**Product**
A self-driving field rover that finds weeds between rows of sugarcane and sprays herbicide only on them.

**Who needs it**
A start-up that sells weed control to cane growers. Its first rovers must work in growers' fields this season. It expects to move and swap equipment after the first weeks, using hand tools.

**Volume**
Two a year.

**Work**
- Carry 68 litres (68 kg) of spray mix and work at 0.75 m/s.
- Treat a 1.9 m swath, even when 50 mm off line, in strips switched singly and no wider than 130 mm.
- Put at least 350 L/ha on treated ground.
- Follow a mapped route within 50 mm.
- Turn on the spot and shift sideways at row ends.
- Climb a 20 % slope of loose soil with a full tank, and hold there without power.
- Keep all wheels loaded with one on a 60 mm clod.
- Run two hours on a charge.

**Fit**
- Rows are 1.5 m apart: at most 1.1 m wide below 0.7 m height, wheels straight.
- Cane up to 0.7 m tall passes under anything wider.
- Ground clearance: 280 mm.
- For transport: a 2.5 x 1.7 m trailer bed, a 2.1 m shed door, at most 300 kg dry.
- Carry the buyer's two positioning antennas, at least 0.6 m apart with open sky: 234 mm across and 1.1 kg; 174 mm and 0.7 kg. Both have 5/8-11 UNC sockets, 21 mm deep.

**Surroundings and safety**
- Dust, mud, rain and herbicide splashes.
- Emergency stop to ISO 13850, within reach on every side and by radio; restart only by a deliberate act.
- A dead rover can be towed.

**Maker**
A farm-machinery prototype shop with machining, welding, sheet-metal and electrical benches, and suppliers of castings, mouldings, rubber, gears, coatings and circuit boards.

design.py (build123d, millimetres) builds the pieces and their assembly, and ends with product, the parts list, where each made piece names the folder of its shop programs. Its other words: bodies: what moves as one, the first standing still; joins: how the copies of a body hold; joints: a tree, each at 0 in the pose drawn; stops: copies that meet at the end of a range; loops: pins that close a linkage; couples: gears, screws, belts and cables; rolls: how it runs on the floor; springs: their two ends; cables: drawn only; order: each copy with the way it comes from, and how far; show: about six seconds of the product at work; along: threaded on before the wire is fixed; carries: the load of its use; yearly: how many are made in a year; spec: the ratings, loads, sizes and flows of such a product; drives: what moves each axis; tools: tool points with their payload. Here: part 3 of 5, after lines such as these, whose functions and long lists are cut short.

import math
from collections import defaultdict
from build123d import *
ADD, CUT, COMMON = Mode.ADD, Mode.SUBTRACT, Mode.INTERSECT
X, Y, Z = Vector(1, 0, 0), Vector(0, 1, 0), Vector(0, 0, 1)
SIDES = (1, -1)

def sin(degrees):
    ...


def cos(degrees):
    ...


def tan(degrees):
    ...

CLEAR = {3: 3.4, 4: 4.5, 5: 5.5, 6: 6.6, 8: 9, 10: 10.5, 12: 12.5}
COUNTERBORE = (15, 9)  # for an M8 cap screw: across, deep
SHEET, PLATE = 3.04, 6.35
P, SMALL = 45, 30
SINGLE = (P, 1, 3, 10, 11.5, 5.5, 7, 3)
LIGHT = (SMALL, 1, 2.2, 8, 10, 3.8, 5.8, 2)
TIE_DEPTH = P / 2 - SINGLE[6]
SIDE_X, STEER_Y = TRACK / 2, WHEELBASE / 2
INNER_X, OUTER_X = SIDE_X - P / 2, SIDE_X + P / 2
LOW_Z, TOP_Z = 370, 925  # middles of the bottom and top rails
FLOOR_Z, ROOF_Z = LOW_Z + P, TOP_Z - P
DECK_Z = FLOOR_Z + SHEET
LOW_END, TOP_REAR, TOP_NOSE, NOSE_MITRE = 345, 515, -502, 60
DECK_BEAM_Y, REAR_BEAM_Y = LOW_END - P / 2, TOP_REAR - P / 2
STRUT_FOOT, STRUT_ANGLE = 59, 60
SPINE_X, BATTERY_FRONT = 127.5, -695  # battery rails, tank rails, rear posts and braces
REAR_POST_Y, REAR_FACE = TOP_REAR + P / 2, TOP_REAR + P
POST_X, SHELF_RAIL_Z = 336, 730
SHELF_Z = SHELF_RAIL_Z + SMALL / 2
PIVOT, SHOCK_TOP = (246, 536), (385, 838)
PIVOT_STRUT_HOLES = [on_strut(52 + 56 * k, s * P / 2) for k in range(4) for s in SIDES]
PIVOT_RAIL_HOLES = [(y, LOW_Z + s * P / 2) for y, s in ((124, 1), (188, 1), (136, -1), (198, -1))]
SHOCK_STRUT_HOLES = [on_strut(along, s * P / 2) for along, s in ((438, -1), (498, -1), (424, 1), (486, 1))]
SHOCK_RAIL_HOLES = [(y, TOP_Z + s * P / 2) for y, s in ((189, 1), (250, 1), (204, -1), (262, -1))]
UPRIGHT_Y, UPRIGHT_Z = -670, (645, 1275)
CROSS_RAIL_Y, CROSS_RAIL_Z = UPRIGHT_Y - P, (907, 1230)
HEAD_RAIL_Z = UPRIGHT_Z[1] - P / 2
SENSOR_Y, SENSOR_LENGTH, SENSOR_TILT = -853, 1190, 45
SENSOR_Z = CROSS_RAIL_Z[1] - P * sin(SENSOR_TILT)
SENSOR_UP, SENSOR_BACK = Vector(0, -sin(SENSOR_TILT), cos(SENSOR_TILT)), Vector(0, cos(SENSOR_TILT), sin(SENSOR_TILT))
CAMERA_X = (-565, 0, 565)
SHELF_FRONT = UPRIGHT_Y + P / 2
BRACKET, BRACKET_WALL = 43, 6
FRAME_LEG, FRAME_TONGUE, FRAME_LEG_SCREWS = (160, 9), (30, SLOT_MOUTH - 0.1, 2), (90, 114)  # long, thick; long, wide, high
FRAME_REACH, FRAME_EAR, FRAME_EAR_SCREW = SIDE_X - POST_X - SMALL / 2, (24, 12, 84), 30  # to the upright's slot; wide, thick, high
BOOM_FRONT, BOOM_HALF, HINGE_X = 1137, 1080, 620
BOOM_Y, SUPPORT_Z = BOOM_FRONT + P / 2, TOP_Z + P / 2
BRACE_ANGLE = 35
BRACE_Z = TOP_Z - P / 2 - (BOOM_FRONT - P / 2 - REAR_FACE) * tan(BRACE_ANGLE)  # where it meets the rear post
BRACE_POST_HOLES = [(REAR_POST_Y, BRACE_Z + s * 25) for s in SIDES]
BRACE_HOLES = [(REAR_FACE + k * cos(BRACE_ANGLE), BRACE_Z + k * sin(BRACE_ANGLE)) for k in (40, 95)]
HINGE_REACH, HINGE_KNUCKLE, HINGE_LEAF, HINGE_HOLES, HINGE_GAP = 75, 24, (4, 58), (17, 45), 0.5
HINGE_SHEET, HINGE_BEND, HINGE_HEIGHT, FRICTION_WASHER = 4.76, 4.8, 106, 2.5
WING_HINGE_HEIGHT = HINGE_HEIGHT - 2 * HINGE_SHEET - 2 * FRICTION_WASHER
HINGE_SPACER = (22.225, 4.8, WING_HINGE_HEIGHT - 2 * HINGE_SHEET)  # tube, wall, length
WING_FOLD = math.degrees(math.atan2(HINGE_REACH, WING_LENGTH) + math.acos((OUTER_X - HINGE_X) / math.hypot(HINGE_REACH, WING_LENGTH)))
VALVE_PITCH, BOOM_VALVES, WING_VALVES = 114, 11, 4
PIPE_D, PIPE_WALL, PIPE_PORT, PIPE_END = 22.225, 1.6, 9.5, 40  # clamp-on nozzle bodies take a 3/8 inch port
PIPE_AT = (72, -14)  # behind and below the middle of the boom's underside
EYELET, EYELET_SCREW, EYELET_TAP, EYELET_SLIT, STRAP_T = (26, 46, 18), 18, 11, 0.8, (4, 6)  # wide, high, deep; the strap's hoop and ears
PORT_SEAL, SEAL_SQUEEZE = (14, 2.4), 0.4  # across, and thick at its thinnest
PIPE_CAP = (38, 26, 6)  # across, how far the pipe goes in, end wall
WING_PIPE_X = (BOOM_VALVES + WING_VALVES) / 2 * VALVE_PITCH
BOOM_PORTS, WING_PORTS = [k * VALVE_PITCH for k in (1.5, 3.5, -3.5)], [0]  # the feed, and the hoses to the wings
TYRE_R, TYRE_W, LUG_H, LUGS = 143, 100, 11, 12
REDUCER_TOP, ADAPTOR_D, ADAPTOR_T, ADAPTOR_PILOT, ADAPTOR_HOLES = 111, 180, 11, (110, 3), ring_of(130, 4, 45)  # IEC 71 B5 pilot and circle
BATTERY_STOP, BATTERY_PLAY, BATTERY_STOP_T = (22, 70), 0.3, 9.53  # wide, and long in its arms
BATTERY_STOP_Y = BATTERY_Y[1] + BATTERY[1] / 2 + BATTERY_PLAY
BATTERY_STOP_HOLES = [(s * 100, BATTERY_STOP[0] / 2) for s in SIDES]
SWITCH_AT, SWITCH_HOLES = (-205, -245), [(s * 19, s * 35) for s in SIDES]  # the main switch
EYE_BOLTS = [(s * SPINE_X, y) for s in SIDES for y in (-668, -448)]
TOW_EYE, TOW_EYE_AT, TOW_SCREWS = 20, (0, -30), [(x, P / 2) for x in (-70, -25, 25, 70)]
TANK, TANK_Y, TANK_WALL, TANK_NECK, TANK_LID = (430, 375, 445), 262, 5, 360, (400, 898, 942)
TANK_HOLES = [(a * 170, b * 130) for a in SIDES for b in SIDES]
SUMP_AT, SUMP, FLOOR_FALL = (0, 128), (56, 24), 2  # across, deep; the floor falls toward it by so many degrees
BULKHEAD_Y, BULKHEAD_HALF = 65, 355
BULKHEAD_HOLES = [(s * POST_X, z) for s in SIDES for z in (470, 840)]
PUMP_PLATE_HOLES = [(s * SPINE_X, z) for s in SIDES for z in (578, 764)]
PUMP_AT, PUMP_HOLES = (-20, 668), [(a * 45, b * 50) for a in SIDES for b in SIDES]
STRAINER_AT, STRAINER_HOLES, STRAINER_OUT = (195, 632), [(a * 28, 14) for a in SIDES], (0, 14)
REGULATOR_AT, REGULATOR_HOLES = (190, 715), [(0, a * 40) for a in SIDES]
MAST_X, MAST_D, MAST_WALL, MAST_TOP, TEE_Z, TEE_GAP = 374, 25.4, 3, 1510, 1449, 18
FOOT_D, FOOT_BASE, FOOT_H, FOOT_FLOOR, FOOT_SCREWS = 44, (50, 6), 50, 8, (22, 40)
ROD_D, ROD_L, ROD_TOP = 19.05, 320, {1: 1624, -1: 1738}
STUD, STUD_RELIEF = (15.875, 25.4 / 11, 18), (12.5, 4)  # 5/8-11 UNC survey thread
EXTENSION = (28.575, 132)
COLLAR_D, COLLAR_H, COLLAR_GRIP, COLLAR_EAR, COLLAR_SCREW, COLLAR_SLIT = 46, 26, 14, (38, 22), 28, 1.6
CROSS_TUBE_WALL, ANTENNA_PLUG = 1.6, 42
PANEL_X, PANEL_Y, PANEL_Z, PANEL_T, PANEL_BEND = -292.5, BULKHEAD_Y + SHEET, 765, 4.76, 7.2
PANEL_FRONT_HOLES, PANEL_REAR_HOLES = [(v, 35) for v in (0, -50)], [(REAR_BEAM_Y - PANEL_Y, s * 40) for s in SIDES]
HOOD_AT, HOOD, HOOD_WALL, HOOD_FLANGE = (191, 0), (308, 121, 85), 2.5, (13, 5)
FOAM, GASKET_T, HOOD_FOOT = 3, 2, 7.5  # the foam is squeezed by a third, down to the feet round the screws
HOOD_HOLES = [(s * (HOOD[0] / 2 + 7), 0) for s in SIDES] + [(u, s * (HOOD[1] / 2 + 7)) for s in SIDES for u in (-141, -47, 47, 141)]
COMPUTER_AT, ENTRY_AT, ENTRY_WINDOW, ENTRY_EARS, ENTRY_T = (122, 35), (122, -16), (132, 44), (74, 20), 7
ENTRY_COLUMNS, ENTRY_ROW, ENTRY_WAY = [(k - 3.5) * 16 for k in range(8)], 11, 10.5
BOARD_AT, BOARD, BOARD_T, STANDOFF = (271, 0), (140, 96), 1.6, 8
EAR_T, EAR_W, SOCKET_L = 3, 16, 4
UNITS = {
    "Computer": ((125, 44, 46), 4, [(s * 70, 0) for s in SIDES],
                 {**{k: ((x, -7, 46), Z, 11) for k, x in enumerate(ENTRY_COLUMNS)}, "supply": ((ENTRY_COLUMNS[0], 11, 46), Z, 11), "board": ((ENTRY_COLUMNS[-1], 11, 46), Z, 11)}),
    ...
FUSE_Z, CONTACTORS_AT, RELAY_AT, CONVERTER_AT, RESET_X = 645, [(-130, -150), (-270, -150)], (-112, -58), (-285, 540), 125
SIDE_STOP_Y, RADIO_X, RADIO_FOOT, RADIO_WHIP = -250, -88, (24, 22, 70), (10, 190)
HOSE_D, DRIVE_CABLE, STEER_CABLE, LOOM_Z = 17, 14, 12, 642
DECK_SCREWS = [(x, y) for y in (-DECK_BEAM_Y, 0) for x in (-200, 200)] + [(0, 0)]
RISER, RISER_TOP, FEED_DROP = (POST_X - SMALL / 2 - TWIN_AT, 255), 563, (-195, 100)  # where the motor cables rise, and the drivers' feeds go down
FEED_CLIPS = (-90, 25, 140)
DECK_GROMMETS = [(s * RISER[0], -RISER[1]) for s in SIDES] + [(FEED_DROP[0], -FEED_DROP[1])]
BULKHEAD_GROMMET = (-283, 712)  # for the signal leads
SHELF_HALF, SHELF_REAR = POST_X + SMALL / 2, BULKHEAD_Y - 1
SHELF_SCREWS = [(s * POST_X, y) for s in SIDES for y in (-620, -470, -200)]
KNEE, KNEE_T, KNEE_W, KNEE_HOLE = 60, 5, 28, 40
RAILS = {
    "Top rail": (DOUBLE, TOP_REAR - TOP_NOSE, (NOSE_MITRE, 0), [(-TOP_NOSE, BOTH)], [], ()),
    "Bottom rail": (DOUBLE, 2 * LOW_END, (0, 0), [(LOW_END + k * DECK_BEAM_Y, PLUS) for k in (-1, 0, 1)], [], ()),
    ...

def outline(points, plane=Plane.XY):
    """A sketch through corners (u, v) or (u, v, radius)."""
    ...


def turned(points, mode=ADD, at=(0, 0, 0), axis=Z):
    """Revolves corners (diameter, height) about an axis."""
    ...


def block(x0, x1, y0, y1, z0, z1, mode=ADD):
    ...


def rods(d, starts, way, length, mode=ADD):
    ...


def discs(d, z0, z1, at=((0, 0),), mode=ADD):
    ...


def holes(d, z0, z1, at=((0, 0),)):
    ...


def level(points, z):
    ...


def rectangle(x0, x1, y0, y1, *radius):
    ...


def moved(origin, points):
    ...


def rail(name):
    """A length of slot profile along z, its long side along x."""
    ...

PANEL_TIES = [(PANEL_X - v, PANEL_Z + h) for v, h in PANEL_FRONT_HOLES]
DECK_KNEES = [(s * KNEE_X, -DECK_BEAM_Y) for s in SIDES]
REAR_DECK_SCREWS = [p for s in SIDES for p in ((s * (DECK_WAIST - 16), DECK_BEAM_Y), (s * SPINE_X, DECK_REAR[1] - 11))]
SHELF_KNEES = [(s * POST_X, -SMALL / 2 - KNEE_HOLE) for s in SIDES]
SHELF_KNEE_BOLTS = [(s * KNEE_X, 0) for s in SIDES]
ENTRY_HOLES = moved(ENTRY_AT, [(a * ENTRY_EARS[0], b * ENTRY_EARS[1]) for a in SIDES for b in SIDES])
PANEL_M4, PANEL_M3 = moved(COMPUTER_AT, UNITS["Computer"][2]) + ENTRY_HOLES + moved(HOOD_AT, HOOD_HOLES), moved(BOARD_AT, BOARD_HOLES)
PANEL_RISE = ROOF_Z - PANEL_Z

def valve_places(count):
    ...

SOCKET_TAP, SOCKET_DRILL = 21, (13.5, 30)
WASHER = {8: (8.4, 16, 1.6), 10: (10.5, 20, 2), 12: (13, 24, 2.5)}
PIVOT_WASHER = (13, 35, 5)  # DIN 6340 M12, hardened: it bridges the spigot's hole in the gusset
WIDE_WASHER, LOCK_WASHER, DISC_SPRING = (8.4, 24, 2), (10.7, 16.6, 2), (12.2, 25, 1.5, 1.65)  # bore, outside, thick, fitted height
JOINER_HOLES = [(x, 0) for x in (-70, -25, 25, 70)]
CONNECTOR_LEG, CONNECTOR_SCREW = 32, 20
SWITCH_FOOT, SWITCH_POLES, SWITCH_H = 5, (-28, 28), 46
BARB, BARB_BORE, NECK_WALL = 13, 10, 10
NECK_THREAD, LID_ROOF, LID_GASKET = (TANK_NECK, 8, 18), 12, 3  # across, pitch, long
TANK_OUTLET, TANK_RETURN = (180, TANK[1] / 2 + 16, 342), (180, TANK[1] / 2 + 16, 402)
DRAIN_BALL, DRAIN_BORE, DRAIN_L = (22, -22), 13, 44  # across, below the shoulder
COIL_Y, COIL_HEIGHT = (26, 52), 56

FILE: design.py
NOZZLE_Y, NOZZLE_Z, VALVE_BORE, ORIFICE = 54, -60, 6, (0.5, 3)  # the orifice across and long
VALVE_SOCKET, VALVE_SOCKET_X = (11, 8), 19.5  # two pins
SEAL_FLOOR = PIPE_D / 2 + PORT_SEAL[1] - SEAL_SQUEEZE


def eyelet(y, z):
    """The half of a split clamp that lies on the -y side of a pipe along x: a seat for the seal, and a spigot that enters the port."""
    wide, high, deep = EYELET
    block(-wide / 2, wide / 2, y - deep, y - EYELET_SLIT / 2, z - high / 2, z + high / 2)
    rods(PIPE_D, [(-wide, y, z)], X, 2 * wide, CUT)
    rods(PORT_SEAL[0] + 1.5, [(0, y, z)], -Y, SEAL_FLOOR, CUT)
    rods(PIPE_PORT - 0.3, [(0, y - SEAL_FLOOR, z)], Y, 4.5)
    rods(4, [(0, y - EYELET_SLIT / 2, z + s * EYELET_SCREW) for s in SIDES], -Y, EYELET_TAP, CUT)


def make_nozzle_valve():
    """Hangs under the boom at z = 0: the coil in front, the wet body on the pipe, and the flat-fan tip."""
    y, z = PIPE_AT
    tip = [(0, NOZZLE_Y, NOZZLE_Z)]
    with BuildPart() as part:
        block(-26, 26, *COIL_Y, -COIL_HEIGHT, 0)
        chamfer(part.edges().filter_by(Axis.Y).group_by(Axis.Z)[0], 7)
        extrude(outline(rectangle(-13, 13, -11, sum(COIL_Y) / 2, 4)), -BRACKET_WALL)
        block(-12, 12, COIL_Y[0] + 2, y - EYELET[2], -32, -2)
        rods(16, tip, Z, 23)
        rods(VALVE_SOCKET[0], [(VALVE_SOCKET_X, sum(COIL_Y) / 2, 0)], Z, VALVE_SOCKET[1])
        eyelet(y, z)
        rods(VALVE_BORE, [(0, y, z)], -Y, y - NOZZLE_Y + 4, CUT)
        rods(VALVE_BORE, [(0, NOZZLE_Y, z)], -Z, z - NOZZLE_Z - ORIFICE[1], CUT)
        rods(ORIFICE[0], tip, Z, ORIFICE[1], CUT)
        holes(CLEAR[8], -BRACKET_WALL, 0)
    return part.part


SADDLE_REACH = 44


def make_hose_saddle():
    with BuildPart() as part:
        rods(BARB, [(0, -EYELET[2], 0)], -Y, SADDLE_REACH - EYELET[2])
        eyelet(0, 0)
        rods(VALVE_BORE + 1, [(0, 0, 0)], -Y, SADDLE_REACH, CUT)
        rods(BARB_BORE, [(0, -SADDLE_REACH, 0)], Y, SADDLE_REACH - EYELET[2], CUT)
    return part.part


def make_eyelet_strap():
    """The other half of the clamp, on the +y side of the pipe."""
    (wide, high, _), (hoop, ear), gap = EYELET, STRAP_T, EYELET_SLIT / 2
    with BuildPart() as part:
        rods(PIPE_D + 2 * hoop, [(-wide / 2, 0, 0)], X, wide)
        block(-wide / 2, wide / 2, gap, gap + ear, -high / 2, high / 2)
        block(-wide, wide, -high, gap, -high, high, CUT)
        rods(PIPE_D, [(-wide, 0, 0)], X, 2 * wide, CUT)
        rods(CLEAR[4], [(0, 0, s * EYELET_SCREW) for s in SIDES], Y, high, CUT)
    return part.part


def make_port_seal():
    """A saddle-shaped ring round the spigot, at its free thickness; the pipe's axis is x."""
    with BuildPart() as part:
        rods(PORT_SEAL[0], [(0, -SEAL_FLOOR, 0)], Y, SEAL_FLOOR / 2)
        rods(PIPE_D - 2 * SEAL_SQUEEZE, [(-PIPE_D, 0, 0)], X, 2 * PIPE_D, CUT)
        rods(PIPE_PORT - 0.3, [(0, 0, 0)], -Y, PIPE_D, CUT)
    return part.part


def make_hose_clamp():
    """Goes down over a barb whose tip is z = 0."""
    with BuildPart() as part:  # the end of the hose that it squeezes is one with it
        discs(HOSE_D, -13, 0)
        discs(HOSE_D + 1.4, -11, -2)
        rods(7, [(-7, 11.5, -6.5)], X, 16)
        holes(BARB, -13, 0)
    return part.part


def make_pipe_cap():
    """The pipe ends on z = 0."""
    d, deep, end = PIPE_CAP
    with BuildPart() as part:  # its nut, grip ring and O-ring are one with it
        turned([(0, 0), (PIPE_D, 0), (PIPE_D, -deep), (d, -deep), (d, -8), (d - 3, -8), (d - 3, -6), (d, -6), (d, end, 5), (0, end)])
    return part.part


PUMP_IN, PUMP_OUT, PUMP_LEAD = (-120, -22, 72), (-120, 30, 28), (105, 0, 48)


def make_pump():
    """On its foot at z = 0: motor, and a three-chamber head with both ports in its end."""
    with BuildPart() as part:
        extrude(outline(rectangle(-56, 56, -61, 61, 8)), 8)
        block(-40, 40, -25, 25, 8, 24)
        rods(76, [(-45, 0, 48)], X, 150)
        extrude(outline(rectangle(-42, 42, 6, 90, 16), Plane.YZ.offset(-45)), -60)
        rods(BARB, [PUMP_IN, PUMP_OUT], X, 20)
        rods(BARB_BORE, [PUMP_IN, PUMP_OUT], X, 40, CUT)
        rods(70, [(-92, 0, 48)], X, 20, CUT)
        holes(6, 0, 8, PUMP_HOLES)
    return part.part


STRAINER_IN, STRAINER_OUTLET = (-12, 50, 30), (*STRAINER_OUT, -18)


def make_strainer():
    """Its foot is z = 0, through which the outlet passes; the bowl hangs toward -y."""
    with BuildPart() as part:
        block(-36, 36, 2, 26, 0, 8)
        rods(44, [(0, 0, 30)], Y, 32)
        block(-14, 14, 2, 26, 4, 20)
        turned([(0, -62), (46, -62, 14), (46, -30), (49, -30), (49, -22), (46, -22), (46, 0), (0, 0)], at=(0, 0, 30), axis=Y)
        rods(BARB, [STRAINER_IN], -Y, 20)
        rods(BARB, [STRAINER_OUTLET], Z, 20)
        rods(37.5, [(0, -50, 30)], Y, 76, CUT)
        rods(BARB_BORE, [STRAINER_IN], -Y, 30, CUT)
        rods(BARB_BORE, [STRAINER_OUTLET], Z, 40, CUT)
        holes(6, 0, 8, STRAINER_HOLES)
    return part.part


REGULATOR_IN, REGULATOR_BYPASS, REGULATOR_OUT, FLOW_METER = (38, PUMP_AT[1] + PUMP_OUT[1] - REGULATOR_AT[1], PUMP_OUT[2]), (0, 48, 28), (0, 0, 60), (-15, 32, 14)


def make_regulator():
    """Holds 2.8 bar, and meters what goes on to the boom."""
    with BuildPart() as part:
        block(-12, 12, -48, 48, 0, 8)
        extrude(outline(rectangle(-22, 22, -32, 32, 6)), 44)
        rods(30, [(-20, 0, 28)], -X, 18)
        for port, way, length in ((REGULATOR_IN, -X, 38), (REGULATOR_BYPASS, -Y, 48), (REGULATOR_OUT, -Z, 30)):
            rods(BARB, [port], way, 20)
            rods(BARB_BORE, [port], way, length, CUT)
        block(-8, 8, -24, 12, 20, 36, CUT)
        holes(6, 0, 8, REGULATOR_HOLES)
    return part.part


def make_stop_button():
    """The mushroom on its box, whose lid is z = 0."""
    with BuildPart() as part:
        turned([(0, 0), (30, 0), (30, 8), (20, 8), (20, 16), (40, 16), (40, 28, 8), (0, 28)])
    return part.part


def make_radio_antenna():
    """A whip along y, on a foot that lies on z = 0; the lead's socket is under the foot."""
    (wide, deep, high), (d, length) = RADIO_FOOT, RADIO_WHIP
    with BuildPart() as part:
        extrude(outline(rectangle(-wide / 2, wide / 2, -14, high - 14, 3)), deep)
        turned([(0, high - 14), (18, high - 14), (16, high + 16), (d, high + 26), (d - 2, high + length, 3), (0, high + length)], at=(0, 0, deep / 2), axis=Y)
        rods(12, [(0, -14, deep / 2)], -Y, 10)
        holes(CLEAR[8], 0, deep)
        holes(COUNTERBORE[0], BRACKET_WALL, deep)
    return part.part


def make_mast_tee():
    with BuildPart() as part:
        turned([(0, -20), (32, -20), (40, -8), (40, 8), (32, 20), (0, 20)])
        rods(36, [(0, 0, 0)], X, 58)
        rods(42, [(36, 0, 0)], X, 16)
        holes(MAST_D + 0.2, -20, 20)
        rods(MAST_D + 0.2, [(TEE_GAP, 0, 0)], X, 60, CUT)
        rods(6, [(0, 0, 0)], -X, 30, CUT)
        rods(6, [(44, 0, 0)], Z, 30, CUT)
    return part.part


def make_wide_antenna():
    with BuildPart() as part:
        turned([(0, SOCKET_TAP), (STUD[0], SOCKET_TAP), (STUD[0], 0), (230, 0), (234, 2), (234, 4), (231, 4), (231, 5), (234, 5), (220, 64, 6), (198, 67), (198, 69), (0, 71)])
        discs(12, -12, 0, [(0, ANTENNA_PLUG)])
    return part.part


def make_small_antenna():
    with BuildPart() as part:
        turned([(0, SOCKET_TAP), (STUD[0], SOCKET_TAP), (STUD[0], 0), (120, 0), (154, 14), (156, 24), (168, 26), (168, 58), (174, 60), (172, 68), (130, 78), (128, 81), (0, 83)])
        with BuildSketch(Plane.XY.offset(52)):
            with PolarLocations(80, 8, 9):
                RectangleRounded(20, 22, 4)
        extrude(amount=19)
        discs(12, -12, 0, [(0, ANTENNA_PLUG)])
    return part.part


def make_camera():
    """Its back is z = 0."""
    with BuildPart() as part:
        extrude(outline(rectangle(-21, 21, -19, 19, 4)), 16)
        turned([(0, 16), (20, 16), (20, 23), (15, 23), (0, 21)])
        holes(8, 0, 12)
    return part.part


def cased_unit(name, lid=0):
    """A case on z = 0, with two ears and its sockets; lid: how far below the top a lid's seam runs."""
    (x, y, high), screw, ears, sockets = UNITS[name]
    with BuildPart() as part:
        extrude(outline(rectangle(-x / 2, x / 2, -y / 2, y / 2, 3)), high)
        if lid:
            block(-x, x, -y, y, high - lid - 1, high - lid, CUT)
            extrude(outline(rectangle(1 - x / 2, x / 2 - 1, 1 - y / 2, y / 2 - 1, 2)), high)
        with BuildSketch():
            SlotCenterPoint(Vector(*ears[0]) / 2 + Vector(*ears[1]) / 2, ears[0], min(EAR_W, 3 * screw))
        extrude(amount=EAR_T)
        for place, way, d in sockets.values():
            rods(d, [place], way, SOCKET_L)
        holes(CLEAR[screw], 0, EAR_T, ears)
    return part.part


def make_computer():
    return cased_unit("Computer")


def make_servo_driver():
    return cased_unit("Servo driver")


def make_fuse_block():
    return cased_unit("Fuse block", 25)


def make_contactor():
    return cased_unit("Contactor")


def make_safety_relay():
    return cased_unit("Safety relay", 12)


def make_converter():
    return cased_unit("Converter")


def make_stop_box():
    return cased_unit("Stop box", 14)


def make_reset_box():
    """With its flush button."""
    high = UNITS["Reset box"][0][2]
    with BuildPart() as part:
        add(cased_unit("Reset box", 12))
        turned([(0, high), (30, high), (28, high + 6), (23, high + 6), (23, high + 4), (0, high + 4)])
    return part.part


def make_cable_entry():
    """Half of a split frame, parted along y = 0. A lead's plug passes the open window; the lead is then pressed sideways into a slit grommet."""
    (reach, ear), ways = ENTRY_EARS, [(x, ENTRY_ROW) for x in ENTRY_COLUMNS]
    with BuildPart() as part:
        extrude(outline([(-reach - 8, 0), (reach + 8, 0), (reach + 8, ear + 11, 6), (-reach - 8, ear + 11, 6)]), ENTRY_T)
        holes(ENTRY_WAY, 0, ENTRY_T, ways)
        for x, y in ways:
            block(x - 0.1, x + 0.1, 0, y, 0, ENTRY_T, CUT)
        holes(CLEAR[4], 0, ENTRY_T, [(s * reach, ear) for s in SIDES])
    return part.part


# ================================================================ Where each copy sits, and in which order it goes in
# Every screw that has no locknut or lock washer is set with medium thread locker, which also seals the panel's tapped holes.
PLACES, BODIES = defaultdict(list), defaultdict(list, frame=[])
JOINS, JOINTS, STOPS, LOOPS, COUPLES, SPRINGS, DRIVES, WHEELS = [], [], [], [], [], [], [], []


def seat(origin, z_dir=Z, x_dir=None):
    return Plane(origin, x_dir=x_dir, z_dir=z_dir).location


def lying(origin, x_dir, y_dir):
    """The place of a flat piece, by the two axes of its outline."""
    return seat(origin, Vector(x_dir).cross(y_dir), x_dir)


def fit(piece, place, body="frame"):
    PLACES[piece].append(place)
    copy = f"{piece}-{len(PLACES[piece])}"
    BODIES[body].append(copy)
    return copy


def xyz(vector):
    return [round(v, 4) for v in Vector(vector)]

class Stage:
    """What is built as one group."""

    def __init__(self, name):
        self.name, self.steps = name, []

    def put(self, things, way=None, travel=60, **more):
        step = {"put": things if isinstance(things, list) else [things], **more}
        if way is not None:
            step.update({"from": xyz(Vector(way).normalized()), "travel": travel})
        self.steps.append(step)
        return things

    def add(self, piece, place, way=None, travel=60, body="frame"):
        return self.put(fit(piece, place, body), way, travel)

    def screws(self, piece, points, out, body="frame", clear=5):
        """Screws whose heads bear at these points and look along out."""
        length = float(piece.rpartition("x")[2])
        return self.put([fit(piece, seat(p, out), body) for p in points], out, length + clear)

    def slot_screws(self, piece, rail, points, out, grip, clear=5):
        """Screws through grip of metal into slot nuts, at these points of a profile's face."""
        for p in points:
            rail.nut(p, out, piece.partition(" M")[2][0])
        return self.screws(piece, [Vector(p) + out * grip for p in points], out, rail.body, clear)

    def ties(self, piece, points, out, rail=None):
        """Screws that bear on a profile's core and pass through it, into the core of the next or into slot nuts of rail."""
        for p in points if rail else ():
            rail.nut(Vector(p) - out * P, out, 8)
        self.screws(piece, [Vector(p) - out * TIE_DEPTH for p in points], out, clear=TIE_DEPTH + 5)

    def hose_clamp(self, unit, tip, out, across, body="frame"):
        JOINS.append([self.add("Hose clamp", seat(tip, out, across), out, 15, body), unit, "clamp"])

    def bracket(self, corner, rail_a, out_a, rail_b, out_b):
        self.add("Corner bracket", seat(corner, out_a, out_b), out_a + out_b, 40)
        self.slot_screws("Button screw M8x16", rail_a, [Vector(corner) + out_b * (P / 2)], out_a, BRACKET_WALL, P)
        if rail_b:
            self.slot_screws("Button screw M8x16", rail_b, [Vector(corner) + out_a * (P / 2)], out_b, BRACKET_WALL, P)

    def bolt(self, d, length, middle, out, grip, body="frame", sprung=False, large=False):
        """A cap screw with its washer across grip, and a disc spring if it is sprung; the far washer and the locknut follow."""
        washer, t = ("Pivot washer", PIVOT_WASHER[2]) if large else (f"Washer M{d}", WASHER[d][2])
        top = grip / 2 + sprung * DISC_SPRING[3]
        proud = length - t - top - grip / 2
        if sprung:
            self.add("Disc spring", seat(middle + out * (grip / 2), out), out, 10, body)
        self.add(washer, seat(middle + out * top, out), out, 10, body)
        self.screws(f"Cap screw M{d}x{length}", [middle + out * (top + t)], out, body)
        self.add(washer, seat(middle - out * (grip / 2), -out), -out, proud + 60, body)
        self.add(f"Locknut M{d}", seat(middle - out * (grip / 2 + t), -out), -out, proud + 60, body)

    def through(self, piece, points, out, grip):
        """Screws whose heads bear at these points, with locknuts beyond grip."""
        self.screws(piece, points, out)
        self.put([fit(f"Locknut M{piece.partition(' M')[2][0]}", seat(Vector(p) - out * grip, -out)) for p in points], -out, 15)

    def unit(self, name, place, rail=None, sheet=0):
        """A cased unit, screwed by its ears to a profile or through a sheet."""
        out, ears = Plane(place).z_dir, [(place * Pos(*p)).position for p in UNITS[name][2]]
        button = [fit("Stop button", place * Pos(Z=UNITS[name][0][2]))] if name == "Stop box" else []
        self.put([fit(name, place), *button], out, 30)
        if rail:
            self.slot_screws("Button screw M6x10" if rail.small else "Button screw M6x12", rail, ears, out, EAR_T, 70)
        else:
            self.through("Button screw M6x16", [p + out * EAR_T for p in ears], out, EAR_T + sheet)

    def written(self, groups):
        """Its steps; the groups that they use are added to groups first."""
        steps = []
        for step in self.steps:
            names = []
            for thing in step["put"]:
                if isinstance(thing, Stage) and len(thing.steps) > 1:
                    groups.append({"group": thing.name, "steps": thing.written(groups)})
                    names.append("@" + thing.name)
                else:
                    names.append(thing.copy if isinstance(thing, Stage) else thing)
            steps.append({**step, "put": names})
        return steps


class Rail(Stage):
    """A profile, with the slot nuts and clips that go into it beforehand."""

    def __init__(self, piece, origin, along, across, body="frame"):
        self.copy = fit(piece, seat(origin, along, across), body)
        super().__init__(self.copy.lower().replace("-", " "))
        self.along, self.body, self.small, self.length, self.nuts = along, body, RAILS[piece][0] is LIGHT, RAILS[piece][1], []
        self.put(self.copy)

    def nut(self, point, out, size):
        if not self.nuts:
            self.put(self.nuts, self.along, self.length + P)
            self.steps.insert(1, self.steps.pop())
        self.nuts.append(fit("Small slot nut" if self.small else f"Slot nut M{size}", seat(point, out, self.along), self.body))

    def clips(self, points, out, along, piece="Cable clip"):
        """Clips that are pushed into a slot, for cables that run along."""
        copies = self.put([fit(piece, seat(p, out, along), self.body) for p in points], out, 20)
        JOINS.extend([copy, self.copy, "clamp"] for copy in copies)


def cores(z):
    return [z + s * P / 2 for s in SIDES]


def beam(piece, y, z, along=X, up=Z):
    return Rail(piece, Vector(0, y, z) - along * (RAILS[piece][1] / 2), along, up)


def on_panel(u, v, height=0):
    """A point in the cabinet, so high above its floor."""
    return Vector(PANEL_X - v, PANEL_Y + u, PANEL_Z + height)


DRIVERS = {(s, e): seat((s * RISER[0], e * P / 2, LOW_Z), e * Y, Z) for s in SIDES for e in SIDES}
FUSES, RELAY = seat((-POST_X - SMALL / 2, 0, FUSE_Z), -X, Z), seat((*RELAY_AT, DECK_Z), Z, X)
CONTACTORS = [seat((*at, DECK_Z), Z, X) for at in CONTACTORS_AT]
CONVERTER, COMPUTER = seat((CONVERTER_AT[0], PANEL_Y, CONVERTER_AT[1]), Y, Z), seat(on_panel(*COMPUTER_AT), Z, Y)
# A stop button stands on each of the four sides, at the height of a hand
FRONT_STOP, REAR_STOP = seat((0, CROSS_RAIL_Y - P / 2, CROSS_RAIL_Z[0]), -Y, X), seat((0, BOOM_FRONT + P, TOP_Z + P / 2), Y, X)
SIDE_STOPS = {s: seat((s * SIDE_X, SIDE_STOP_Y, TOP_Z + P), Z, Y) for s in SIDES}
RESET = REAR_STOP * Pos(RESET_X, 0)
RADIO = seat((RADIO_X, TOP_REAR, TOP_Z + P / 2), Y, -X)


def socket(name, place, key):
    """The mouth of a unit's socket."""
    point, way, _ = UNITS[name][3][key]
    return (place * Pos(Vector(point) + way * SOCKET_L)).position


def lay_floor(main):
    """The deck on its beams, with battery stop, main switch, contactors and safety relay on it, and the servo drivers under it."""
    main.add("Deck", seat((0, 0, FLOOR_Z)))
    beams = {-DECK_BEAM_Y: beam("Deck beam", -DECK_BEAM_Y, LOW_Z), 0: beam("Post beam", 0, LOW_Z), DECK_BEAM_Y: beam("Deck beam", DECK_BEAM_Y, LOW_Z, -X)}
    for y, member in beams.items():
        main.put(member, -Z)
        main.slot_screws("Button screw M8x12", member, level([p for p in DECK_SCREWS + REAR_DECK_SCREWS if p[1] == y], FLOOR_Z), Z, SHEET)
    tie = main.put(beam("Battery tie", BATTERY_FRONT + P / 2, LOW_Z), -Z)
    for s in SIDES:
        x = s * SPINE_X
        front = main.put(Rail("Battery rail", (x, BATTERY_FRONT, LOW_Z), Y, s * Z), -Z, 100)
        main.ties("Cap screw M8x50", [(x, P - LOW_END, z) for z in cores(LOW_Z)], Y)
        main.ties("Cap screw M8x50", [(x + s * P / 2, BATTERY_FRONT + P / 2, z) for z in cores(LOW_Z)], s * X)
        eyes = [p for p in EYE_BOLTS if p[0] == x]
        for p in eyes:
            front.nut((*p, FLOOR_Z), Z, 8)
        main.put([fit("Eye bolt", seat((*p, DECK_Z), Z, Y)) for p in eyes], Z, 20)
        rear = main.put(Rail("Tank rail", (x, LOW_END, LOW_Z), Y, Z), -Z, 100)
        main.ties("Cap screw M8x50", [(x, LOW_END - P, z) for z in cores(LOW_Z)], -Y)
        main.slot_screws("Button screw M8x12", rear, level([p for p in REAR_DECK_SCREWS if p[0] == x], FLOOR_Z), Z, SHEET)
    main.add("Tow plate", seat((0, BATTERY_FRONT, LOW_Z - P - PLATE / 2)), -Z)
    main.slot_screws("Button screw M8x16", tie, [(x, BATTERY_FRONT + y, LOW_Z - P) for x, y in TOW_SCREWS], -Z, PLATE)
    for p in DECK_GROMMETS:
        JOINS.append([main.add("Grommet", seat((*p, FLOOR_Z)), Z, 15), "Deck-1", "snap"])
    main.add("Main switch", seat((*SWITCH_AT, DECK_Z)), Z)
    main.through("Button screw M6x16", level(moved(SWITCH_AT, SWITCH_HOLES), DECK_Z + SWITCH_FOOT), Z, SWITCH_FOOT + SHEET)
    for place in CONTACTORS:
        main.unit("Contactor", place, sheet=SHEET)
    main.unit("Safety relay", RELAY, sheet=SHEET)
    main.add("Battery stop", seat((0, BATTERY_STOP_Y, DECK_Z + BATTERY_STOP_T / 2)), Z)
    main.through("Button screw M6x25", level(moved((0, BATTERY_STOP_Y), BATTERY_STOP_HOLES), DECK_Z + BATTERY_STOP_T), Z, BATTERY_STOP_T + SHEET)
    for place in DRIVERS.values():
        main.unit("Servo driver", place, beams[0])
    for e in SIDES:
        beams[0].clips([(x, e * P / 2, LOW_Z - P / 2) for x in FEED_CLIPS], e * Y, X)
    for s in SIDES:
        post = main.put(Rail("Cable post", (s * POST_X, DECK_BEAM_Y, FLOOR_Z), Z, X), Z)
        main.ties("Cap screw M8x100", [(s * POST_X, DECK_BEAM_Y, LOW_Z - P)], -Z)
        post.clips([(s * (POST_X - SMALL / 2), DECK_BEAM_Y, RISER_TOP)], -s * X, Y, "Twin clip")
    return beams


def raise_shelf(main, beams):
    """Posts, shelf, the beam that carries the masts, the bulkhead, the fuse block and the converter."""
    middle, front, rails, top, half = {}, {}, {}, SHELF_Z + SHEET, SMALL / 2
    for s in SIDES:
        x = s * POST_X
        middle[s] = main.put(Rail("Middle post", (x, 0, DECK_Z), Z, X), Z)
        front[s] = main.put(Rail("Front post", (x, -DECK_BEAM_Y, DECK_Z), Z, X), Z)
        main.ties("Cap screw M8x100", [(x, y, LOW_Z - P) for y in (0, -DECK_BEAM_Y)], -Z)
        rails[s] = main.put(Rail("Shelf rail", (x, SHELF_FRONT, SHELF_RAIL_Z), Y, Z), s * X)
        main.add("Wide washer", seat((x, half, SHELF_RAIL_Z), Y), Y)
        main.screws("Button screw M8x55", [(x, half + WIDE_WASHER[2], SHELF_RAIL_Z)], Y)
    main.put(beam("Shelf beam", UPRIGHT_Y, SHELF_RAIL_Z), -Y)
    main.ties("Cap screw M8x50", [(s * POST_X, SHELF_FRONT - P, SHELF_RAIL_Z) for s in SIDES], -Y)
    main.add("Shelf", seat((0, 0, SHELF_Z + SHEET / 2)), Z, 160)
    main.screws("Button screw M8x55", [(s * POST_X, -DECK_BEAM_Y, top) for s in SIDES], Z)
    for s in SIDES:
        main.slot_screws("Button screw M6x10", rails[s], level([p for p in SHELF_SCREWS if p[0] * s > 0], SHELF_Z), Z, SHEET)

    def knee(corner, out, post, away):
        main.add("Knee", seat(corner, out, away), out + away, 15)
        main.slot_screws("Button screw M6x12", post, [Vector(corner) + out * KNEE_HOLE], away, KNEE_T, KNEE)

    for s, at, bolt, low in zip(SIDES, SHELF_KNEES, SHELF_KNEE_BOLTS, DECK_KNEES):
        inner = s * (POST_X - half)
        knee((inner, 0, top), Z, middle[s], -s * X)
        main.through("Button screw M6x16", [(*bolt, top + KNEE_T)], Z, KNEE_T + SHEET)
        knee((s * POST_X, -half, top), Z, middle[s], -Y)
        main.slot_screws("Button screw M6x16", rails[s], [(*at, SHELF_Z)], Z, SHEET + KNEE_T, KNEE)
        knee((inner, -DECK_BEAM_Y, DECK_Z), Z, front[s], -s * X)
        main.slot_screws("Button screw M6x16", beams[-DECK_BEAM_Y], [(*low, FLOOR_Z)], Z, SHEET + KNEE_T, KNEE)
    roof = main.put(beam("Post beam", 0, TOP_Z, up=-Z), Z)
    main.ties("Cap screw M8x100", [(s * POST_X, 0, TOP_Z + P) for s in SIDES], Z)
    for s, bolt in zip(SIDES, SHELF_KNEE_BOLTS):
        knee((s * (POST_X - half), 0, ROOF_Z), -Z, middle[s], -s * X)
        main.slot_screws("Button screw M6x12", roof, [(*bolt, ROOF_Z)], -Z, KNEE_T, KNEE)
    main.put([fit("Bulkhead spacer", seat((x, half, z), Y)) for x, z in BULKHEAD_HOLES], Y)
    main.add("Bulkhead", lying((0, BULKHEAD_Y + SHEET / 2, 0), X, Z), Y)
    JOINS.append([main.add("Grommet", seat((BULKHEAD_GROMMET[0], BULKHEAD_Y, BULKHEAD_GROMMET[1]), Y), Y, 15), "Bulkhead-1", "snap"])
    for s in SIDES:
        main.slot_screws("Cap screw M6x60", middle[s], [(x, half, z) for x, z in BULKHEAD_HOLES if x * s > 0], Y, PANEL_Y - half)
    main.unit("Converter", CONVERTER, sheet=SHEET)
    main.unit("Fuse block", FUSES, middle[-1])
    for s in SIDES:
        front[s].clips([(s * (POST_X - half), -DECK_BEAM_Y, RISER_TOP)], -s * X, Y, "Twin clip")
    front[-1].clips([(half - POST_X, -DECK_BEAM_Y, socket("Fuse block", FUSES, "minus").Z)], X, Y, "Twin clip")
    rails[-1].clips([(half - POST_X, y, SHELF_RAIL_Z) for y in (-130, -500)], X, Y)
    roof.clips([(x, P / 2, TOP_Z + P / 2) for x in (-270, -20, 270)], Y, X)
    return roof, rails


def fit_cabinet(main, rear):
    """The open tray with computer and board; it hangs between the bulkhead and the rear beam."""
    cabinet = Stage("cabinet")
    cabinet.add("Panel", seat(on_panel(0, 0), Z, Y))
    cabinet.add("Computer", COMPUTER, Z)
    cabinet.screws("Cap screw M4x8", [on_panel(*p, EAR_T) for p in moved(COMPUTER_AT, UNITS["Computer"][2])], Z)
    cabinet.put([fit("Standoff", seat(on_panel(*p))) for p in PANEL_M3], Z, 15)
    cabinet.add("Spray board", seat(on_panel(*BOARD_AT, STANDOFF), Z, -Y), Z)
    cabinet.screws("Cap screw M3x6", [on_panel(*p, STANDOFF + BOARD_T) for p in PANEL_M3], Z)
    for s in SIDES:
        cabinet.add("Cable entry", seat(on_panel(*ENTRY_AT, -PANEL_T), -Z, s * Y), -Z, 20)
    cabinet.screws("Cap screw M4x12", [on_panel(*p, -PANEL_T - ENTRY_T) for p in ENTRY_HOLES], -Z)
    main.put(cabinet, -X, 200)
    main.through("Button screw M8x20", [(x, BULKHEAD_Y, z) for x, z in PANEL_TIES], -Y, SHEET + PANEL_T)
    main.slot_screws("Button screw M8x16", rear, [on_panel(*p, PANEL_RISE) for p in PANEL_REAR_HOLES], -Z, PANEL_T)


def shut_cabinet(main):
    """When all is wired, the hood goes on from above; no lead is fast to it."""
    main.add("Hood gasket", seat(on_panel(*HOOD_AT), Z, Y), Z, 230)
    main.add("Hood", seat(on_panel(*HOOD_AT, GASKET_T), Z, Y), Z, 230)
    main.screws("Cap screw M4x12", [on_panel(*p, GASKET_T + HOOD_FLANGE[1]) for p in moved(HOOD_AT, HOOD_HOLES)], Z)


def on_tank(port):
    return Vector(port) + (0, TANK_Y, DECK_Z)


def raise_rear(main):
    """Tank, rear posts, and the rear beam with the radio's antenna."""
    tank = main.add("Tank", seat((0, TANK_Y, DECK_Z)), Z, 600)
    shoulder = on_tank((*SUMP_AT, -SUMP[1]))
    plug_at = shoulder + Z * DRAIN_BALL[1]
    drain = main.put([fit("Drain valve", seat(shoulder)), fit("Drain handle", seat(plug_at), "drain handle")], -Z, 30)
    JOINTS.append({"name": "drain", "type": "hinge", "on": "frame", "moves": "drain handle", "at": xyz(plug_at), "axis": [0, 1, 0], "range": [0, 90], "holds_by": drain})
    for port in (TANK_OUTLET, TANK_RETURN):
        main.hose_clamp(tank, on_tank(port), Y, Z)
    main.screws("Button screw M8x16", level(moved((0, TANK_Y), TANK_HOLES), FLOOR_Z), -Z)
    posts = {s: main.put(Rail("Rear post", (s * SPINE_X, REAR_POST_Y, LOW_Z - P), Z, X), Y) for s in SIDES}
    main.ties("Cap screw M8x50", [(s * SPINE_X, REAR_FACE, z) for s in SIDES for z in cores(LOW_Z)], Y)
    rear = main.put(beam("Rear beam", REAR_BEAM_Y, TOP_Z), Z, 100)
    main.ties("Cap screw M8x40", [(s * SPINE_X, REAR_FACE, z) for s in SIDES for z in cores(TOP_Z)], Y, rear)
    main.add("Radio antenna", RADIO, Y, 20)
    main.slot_screws("Button screw M8x16", rear, [RADIO.position], Y, BRACKET_WALL)
    return posts, rear


def shut_tank(main):
    top = Vector(0, TANK_Y, TANK_LID[2])
    main.put([fit("Tank lid", seat(top), "tank lid"), fit("Lid gasket", seat(top - Z * (LID_ROOF + LID_GASKET)), "tank lid")], Z)
    JOINTS.append({"name": "tank lid", "type": "screw", "on": "frame", "moves": "tank lid", "at": xyz(top), "axis": [0, 0, 1], "pitch": NECK_THREAD[1], "range": [0, 900], "comes_out": True})


def fit_gusset(stage, frame, kind, s, e, face):
    """The pivot or shock gusset on one face of a side frame."""
    low, struts, top = frame
    piece, origin, member, on_strut_, on_rail = {"pivot": ("Pivot gusset" if e < 0 else "Dark pivot gusset", PIVOT, low, PIVOT_STRUT_HOLES, PIVOT_RAIL_HOLES),
                                                 "shock": ("Shock gusset" if e > 0 else "Dark shock gusset", SHOCK_TOP, top, SHOCK_STRUT_HOLES, SHOCK_RAIL_HOLES)}[kind]
    x = s * SIDE_X + face * P / 2
    stage.add(piece, lying((x + face * PLATE / 2, e * origin[0], origin[1]), e * Y, Z), face * X, 20)
    for holder, points in ((struts[e], on_strut_), (member, on_rail)):
        stage.slot_screws("Button screw M8x16", holder, [(x, e * y, z) for y, z in points], face * X, PLATE)


def fit_side(main, s, rear):
    """One side frame: two rails and two struts on the four inner gussets. The outer ones follow the arms and shocks."""
    side, x = Stage("right side" if s > 0 else "left side"), s * SIDE_X
    low = side.put(Rail("Bottom rail", (x, -LOW_END, LOW_Z), Y, s * Z))
    struts = {e: side.put(Rail("Strut", (x, e * STRUT_FOOT, FLOOR_Z), Vector(0, e * cos(STRUT_ANGLE), sin(STRUT_ANGLE)), Vector(0, e * sin(STRUT_ANGLE), -cos(STRUT_ANGLE))), Z) for e in SIDES}
    top = side.put(Rail("Top rail", (x, TOP_NOSE, TOP_Z), Y, Z), Z)
    for e in SIDES:
        for kind in ("pivot", "shock"):
            fit_gusset(side, (low, struts, top), kind, s, e, -s)
    main.put(side, s * X, 100)
    ends = [(y, z) for y in (-DECK_BEAM_Y, 0, DECK_BEAM_Y) for z in cores(LOW_Z)] + [(0, z) for z in cores(TOP_Z)]
    main.ties("Cap screw M8x50", [(s * OUTER_X, y, z) for y, z in ends], s * X)
    for z in cores(TOP_Z):
        main.bracket((s * INNER_X, TOP_REAR - P, z), top, -s * X, rear, -Y)
    main.unit("Stop box", SIDE_STOPS[s], top)
    if s < 0:
        top.clips([(x, y, TOP_Z + P) for y in (-100, 300)], Z, Y)
    return low, struts, top


def on_sensor_rail(x, up=0, back=0):
    return Vector(x, SENSOR_Y, SENSOR_Z) + SENSOR_UP * up + SENSOR_BACK * back


def fit_camera_frame(main, rails):
    uprights, front = {}, UPRIGHT_Y - P / 2
    for s in SIDES:
        corners = {k: Vector(s * INNER_X, UPRIGHT_Y, SHELF_RAIL_Z + k * P / 2) for k in SIDES}
        main.put([fit("Inner connector", seat(corner, k * Z, -s * X)) for k, corner in corners.items()], s * X, 45)
        uprights[s] = main.put(Rail("Upright", (s * SIDE_X, UPRIGHT_Y, UPRIGHT_Z[0]), Z, X), Z, 160)
        for k, corner in corners.items():
            for out, along in ((k * Z, -s * X), (-s * X, k * Z)):
                main.screws("Set screw M6x12", [corner + along * CONNECTOR_SCREW + out * (12 - TIE_DEPTH)], out)
    main.put(beam("Head rail", UPRIGHT_Y, HEAD_RAIL_Z), Z)
    for s in SIDES:
        main.ties("Cap screw M8x50", [(s * OUTER_X, UPRIGHT_Y, z) for z in (SHELF_RAIL_Z, HEAD_RAIL_Z)], s * X)
        main.add("Frame bracket", seat((s * SHELF_HALF, SHELF_FRONT, SHELF_RAIL_Z), s * Z, s * X), s * X, 100)
        main.slot_screws("Cap screw M8x25", uprights[s], [(s * SIDE_X, SHELF_FRONT, SHELF_RAIL_Z + k * FRAME_EAR_SCREW) for k in SIDES], Y, FRAME_EAR[1])
        main.slot_screws("Button screw M6x16", rails[s], [(s * SHELF_HALF, SHELF_FRONT + y, SHELF_RAIL_Z) for y in FRAME_LEG_SCREWS], s * X, FRAME_LEG[1])
    lower, upper = (main.put(beam("Cross rail", CROSS_RAIL_Y, z), -Y) for z in CROSS_RAIL_Z)
    arms = {}
    for s in SIDES:
        x = s * SIDE_X
        main.ties("Cap screw M8x40", [(x, front - P, CROSS_RAIL_Z[0])], -Y, uprights[s])
        main.bracket((x, front, CROSS_RAIL_Z[0] - P / 2), uprights[s], -Y, lower, -Z)
        arms[s] = main.put(Rail("Sensor arm", (x, front - P, CROSS_RAIL_Z[1]), -Y, Z), -Y)
        main.ties("Cap screw M8x100", [(x, SHELF_FRONT, CROSS_RAIL_Z[1])], Y)
        main.bracket((s * INNER_X, front - P, CROSS_RAIL_Z[1]), arms[s], -s * X, upper, -Y)
    up, back = SENSOR_UP, SENSOR_BACK
    sensor = main.put(Rail("Sensor rail", on_sensor_rail(-SENSOR_LENGTH / 2), X, up), -back)
    for s in SIDES:
        main.bracket(on_sensor_rail(s * OUTER_X, 0, P / 2), arms[s], s * X, sensor, back)
    for x in CAMERA_X:
        main.bracket(on_sensor_rail(x, P / 2, -P / 2), sensor, up, None, back)
        main.add("Camera", seat(on_sensor_rail(x, P, -P / 2), -back, X), -back)
        main.screws("Button screw M8x16", [on_sensor_rail(x, P, BRACKET_WALL - P / 2)], back)
    main.unit("Stop box", FRONT_STOP, lower)
    lower.clips([(x, front - P, CROSS_RAIL_Z[0]) for x in (-290, -150)], -Y, X)
    uprights[-1].clips([(-INNER_X, UPRIGHT_Y, z) for z in (880, 1130)], X, Z)
    upper.clips([(x, CROSS_RAIL_Y, CROSS_RAIL_Z[1] - P / 2) for x in (-300, -100, 150, 400)], -Z, X)


def fit_spray_bar(stage, member, piece, middle, count, ports):
    """A pipe with its valves, hose saddles and caps, screwed up under a length of the boom."""
    bar, body = Stage(f"spray bar of {member.name}"), member.body
    axis, half = Vector(middle, BOOM_Y + PIPE_AT[0], ROOF_Z + PIPE_AT[1]), valve_places(count)[-1] + PIPE_END
    pipe = bar.add(piece, seat(axis), body=body)
    seats = [axis + X * x for x in valve_places(count) + ports]
    bar.put([fit("Port seal", seat(p), body) for p in seats], -Y, 15)
    on_pipe = [fit("Nozzle valve", seat((middle + x, BOOM_Y, ROOF_Z)), body) for x in valve_places(count)] + [fit("Hose saddle", seat(p), body) for p in seats[count:]]
    bar.put(on_pipe, -Y, 30)
    bar.put([fit("Eyelet strap", seat(p), body) for p in seats], Y, 20)
    bar.screws("Cap screw M4x16", [p + Vector(0, EYELET_SLIT / 2 + STRAP_T[1], s * EYELET_SCREW) for p in seats for s in SIDES], Y, body)
    for p, saddle in zip(seats[count:], on_pipe[count:]):
        bar.hose_clamp(saddle, p - Y * SADDLE_REACH, -Y, -X, body)
    for s in SIDES:
        JOINS.append([bar.add("Pipe cap", seat(axis + X * (s * half), s * X), s * X, PIPE_CAP[1] + 5, body), pipe, "crimp"])  # the nut swages the grip ring into the pipe
    member.clips([(middle + x - 8, BOOM_FRONT + P, TOP_Z - P / 2) for x in valve_places(count)], Y, X)
    stage.put(bar, -Z)
    stage.slot_screws("Button screw M8x16", member, [(middle + x, BOOM_Y, ROOF_Z) for x in valve_places(count)], -Z, BRACKET_WALL)


def on_brace(x, z):
    """A point beside a brace's middle line."""
    return Vector(x, REAR_FACE + (z - BRACE_Z) / tan(BRACE_ANGLE), z)


def fit_boom(main, posts):
    supports, braces = {}, {}
    for s in SIDES:
        joint = Vector(s * SIDE_X, TOP_REAR, SUPPORT_Z)
        main.put([fit("Slot joiner", seat(joint + out * (P / 2), out, Y)) for out in (Z, s * X)], Y, 110)
        supports[s] = main.put(Rail("Boom support", joint, Y, Z), Y, 110)
        for out in (Z, s * X):
            main.screws("Set screw M8x12", [joint + Y * y + out * (SINGLE[6] + 12) for y, _ in JOINER_HOLES], out)
        braces[s] = main.put(Rail("Brace", (s * SPINE_X, REAR_FACE, BRACE_Z), Vector(0, cos(BRACE_ANGLE), sin(BRACE_ANGLE)), Vector(0, -sin(BRACE_ANGLE), cos(BRACE_ANGLE))), Y)
        face = s * (SPINE_X + P / 2)
        main.add("Brace plate", lying((face + s * PLATE / 2, REAR_FACE, BRACE_Z), Y, Z), s * X, 20)
        for member, points in ((posts[s], BRACE_POST_HOLES), (braces[s], BRACE_HOLES)):
            main.slot_screws("Button screw M8x16", member, [(face, y, z) for y, z in points], s * X, PLATE)
        braces[s].clips([on_brace(face, z) for z in (745, 830)], s * X, Vector(0, cos(BRACE_ANGLE), sin(BRACE_ANGLE)), "Hose clip" if s > 0 else "Cable clip")
    posts[-1].clips([(-SPINE_X - P / 2, REAR_POST_Y, LOOM_Z)], -X, Y)
    supports[-1].clips([(-SIDE_X, y, TOP_Z + P) for y in (680, 1050)], Z, Y)
    boom = main.put(beam("Boom", BOOM_Y, TOP_Z), Y)
    for s in SIDES:
        for face in SIDES:
            main.bracket((s * SIDE_X + face * P / 2, BOOM_FRONT, SUPPORT_Z), supports[s], face * X, boom, -Y)
        main.bracket((s * (SPINE_X + P / 2), BOOM_FRONT, TOP_Z - P / 2), braces[s], s * X, boom, -Y)
    fit_spray_bar(main, boom, "Boom pipe", 0, BOOM_VALVES, BOOM_PORTS)
    main.unit("Stop box", REAR_STOP, boom)
    main.unit("Reset box", RESET, boom)
    boom.clips([(x, BOOM_FRONT + P, TOP_Z + P / 2) for x in (-150, -330)], Y, X)
    for s in SIDES:
        body = "right wing" if s > 0 else "left wing"
        wing, pin = Stage(body), Vector(s * HINGE_X, BOOM_FRONT - HINGE_REACH, TOP_Z)
        member = wing.put(Rail("Boom wing", (pin.X, BOOM_Y, TOP_Z), s * X, Z, body))
        for stage, holder, pair, side in ((main, boom, ("Boom leaf", "Mirrored boom leaf"), -s), (wing, member, ("Wing leaf", "Mirrored wing leaf"), s)):
            leaves = stage.put([fit(piece, lying(pin, s * X, Y), holder.body) for piece in pair], -Y)
            stage.slot_screws("Button screw M8x16", holder, [(pin.X + side * x, BOOM_FRONT, z) for x in HINGE_HOLES for z in cores(TOP_Z)], -Y, HINGE_SHEET, 100)
        fit_spray_bar(wing, member, "Wing pipe", s * WING_PIPE_X, WING_VALVES, WING_PORTS)
        main.put(wing, s * X, 100)
        main.add("Hinge spacer", seat(pin - Z * (HINGE_SPACER[2] / 2)), -Y, body=body)
        washers = main.put([fit("Friction washer", seat(pin + Z * (k * WING_HINGE_HEIGHT / 2), k * Z)) for k in SIDES], -Y)
        main.bolt(12, 130, pin, Z, HINGE_HEIGHT, sprung=True)  # 14 N m of friction; a stop at 0.5 g asks 3.7
        JOINTS.append({"name": body + " fold", "type": "hinge", "on": "frame", "moves": body, "at": xyz(pin), "axis": xyz(-s * Z), "range": [0, round(WING_FOLD, 2)], "holds_by": [washers[0], leaves[s < 0]]})
        STOPS.extend([{"joint": body + " fold", "at": 0, "between": [member.copy, boom.copy]}, {"joint": body + " fold", "at": round(WING_FOLD, 2), "between": [member.copy, supports[s].copy]}])


def behind_plate(at, point):
    """A point of a unit that stands on the rear of the pump plate."""
    return Vector(at[0] - point[0], REAR_FACE + SHEET + point[2], at[1] + point[1])


def on_strainer(port):
    return Vector(STRAINER_AT[0] + port[0], REAR_FACE - port[2], STRAINER_AT[1] + port[1])


def fit_pump(main, posts):
    pump, units = Stage("pump unit"), {}
    pump.add("Pump plate", lying((0, REAR_FACE + SHEET / 2, 0), X, Z))
    for piece, at, points, out in (("Pump", PUMP_AT, PUMP_HOLES, Y), ("Regulator", REGULATOR_AT, REGULATOR_HOLES, Y), ("Strainer", STRAINER_AT, STRAINER_HOLES, -Y)):
        near, far = (REAR_FACE + SHEET, REAR_FACE) if out.Y > 0 else (REAR_FACE, REAR_FACE + SHEET)
        units[piece] = pump.add(piece, lying((at[0], near, at[1]), X * -out.Y, Z), out)
        pump.screws("Button screw M6x10", [(x, far, z) for x, z in moved(at, points)], -out)
    for piece, tip, out, across in (("Strainer", on_strainer(STRAINER_IN), Z, Y), ("Strainer", on_strainer(STRAINER_OUTLET), Y, Z),
                                    ("Pump", behind_plate(PUMP_AT, PUMP_IN), X, -Z), ("Pump", behind_plate(PUMP_AT, PUMP_OUT), X, Z),
                                    ("Regulator", behind_plate(REGULATOR_AT, REGULATOR_IN), -X, -Z), ("Regulator", behind_plate(REGULATOR_AT, REGULATOR_BYPASS), Z, X),
                                    ("Regulator", behind_plate(REGULATOR_AT, REGULATOR_OUT), Y, Z)):
        pump.hose_clamp(units[piece], tip, out, across)
    main.put(pump, path=[[0, 70, 0], [0, 0, 500]])
    for s in SIDES:
        main.slot_screws("Button screw M8x12", posts[s], [(x, REAR_FACE, z) for x, z in PUMP_PLATE_HOLES if x * s > 0], Y, SHEET)


def fit_masts(main, roof):
    ground, brace = TOP_Z + P, Stage("mast brace")
    for s in SIDES:
        x = s * MAST_X
        main.add("Mast foot", seat((x, 0, ground), Z, Y), Z)
        main.slot_screws("Button screw M8x20", roof, [(x, 0, ground)], Z, FOOT_FLOOR)
        main.add("Mast" if s > 0 else "Dark mast", seat((x, 0, ground + FOOT_FLOOR)), Z)
        main.screws("Set screw M6x8", [(x, MAST_D / 2 + 8, ground + z) for z in FOOT_SCREWS], Y)
    brace.add("Cross tube", seat((TEE_GAP - MAST_X, 0, TEE_Z), X))
    for s in SIDES:
        brace.add("Mast tee", seat((s * MAST_X, 0, TEE_Z), Z, -s * X), s * X)
        brace.screws("Set screw M6x8", [(s * (MAST_X - 44), 0, TEE_Z + MAST_D / 2 + 8)], Z)
    main.put(brace, Z, 100)
    for s in SIDES:
        x, top = s * MAST_X, ROD_TOP[s]
        main.screws("Set screw M6x8", [(x + s * (MAST_D / 2 + 8), 0, TEE_Z)], s * X)
        collar = main.add("Mast collar", seat((x, 0, MAST_TOP - COLLAR_GRIP), Z, Y), Z)
        main.screws("Set screw M6x8", [(x, -MAST_D / 2 - 8, MAST_TOP - COLLAR_GRIP / 2)], -Y)
        rod = main.add("Antenna rod" if s < 0 else "Dark antenna rod", seat((x, 0, top)), Z, ROD_L)
        main.screws("Cap screw M6x20", [(x + COLLAR_EAR[1] / 2, COLLAR_SCREW, MAST_TOP - COLLAR_GRIP + COLLAR_H / 2)], X)
        JOINS.append([collar, rod, "clamp"])
        if s > 0:
            top += EXTENSION[1]
            main.add("Pole extension", seat((x, 0, top)), Z, 30)
        main.add("Wide antenna" if s > 0 else "Small antenna", seat((x, 0, top)), Z, 30)


CORNERS = {"front right": (1, -1), "front left": (-1, -1), "rear right": (1, 1), "rear left": (-1, 1)}
DRIVE_MOTOR_Z = TYRE_R + REDUCER_TOP + ADAPTOR_T
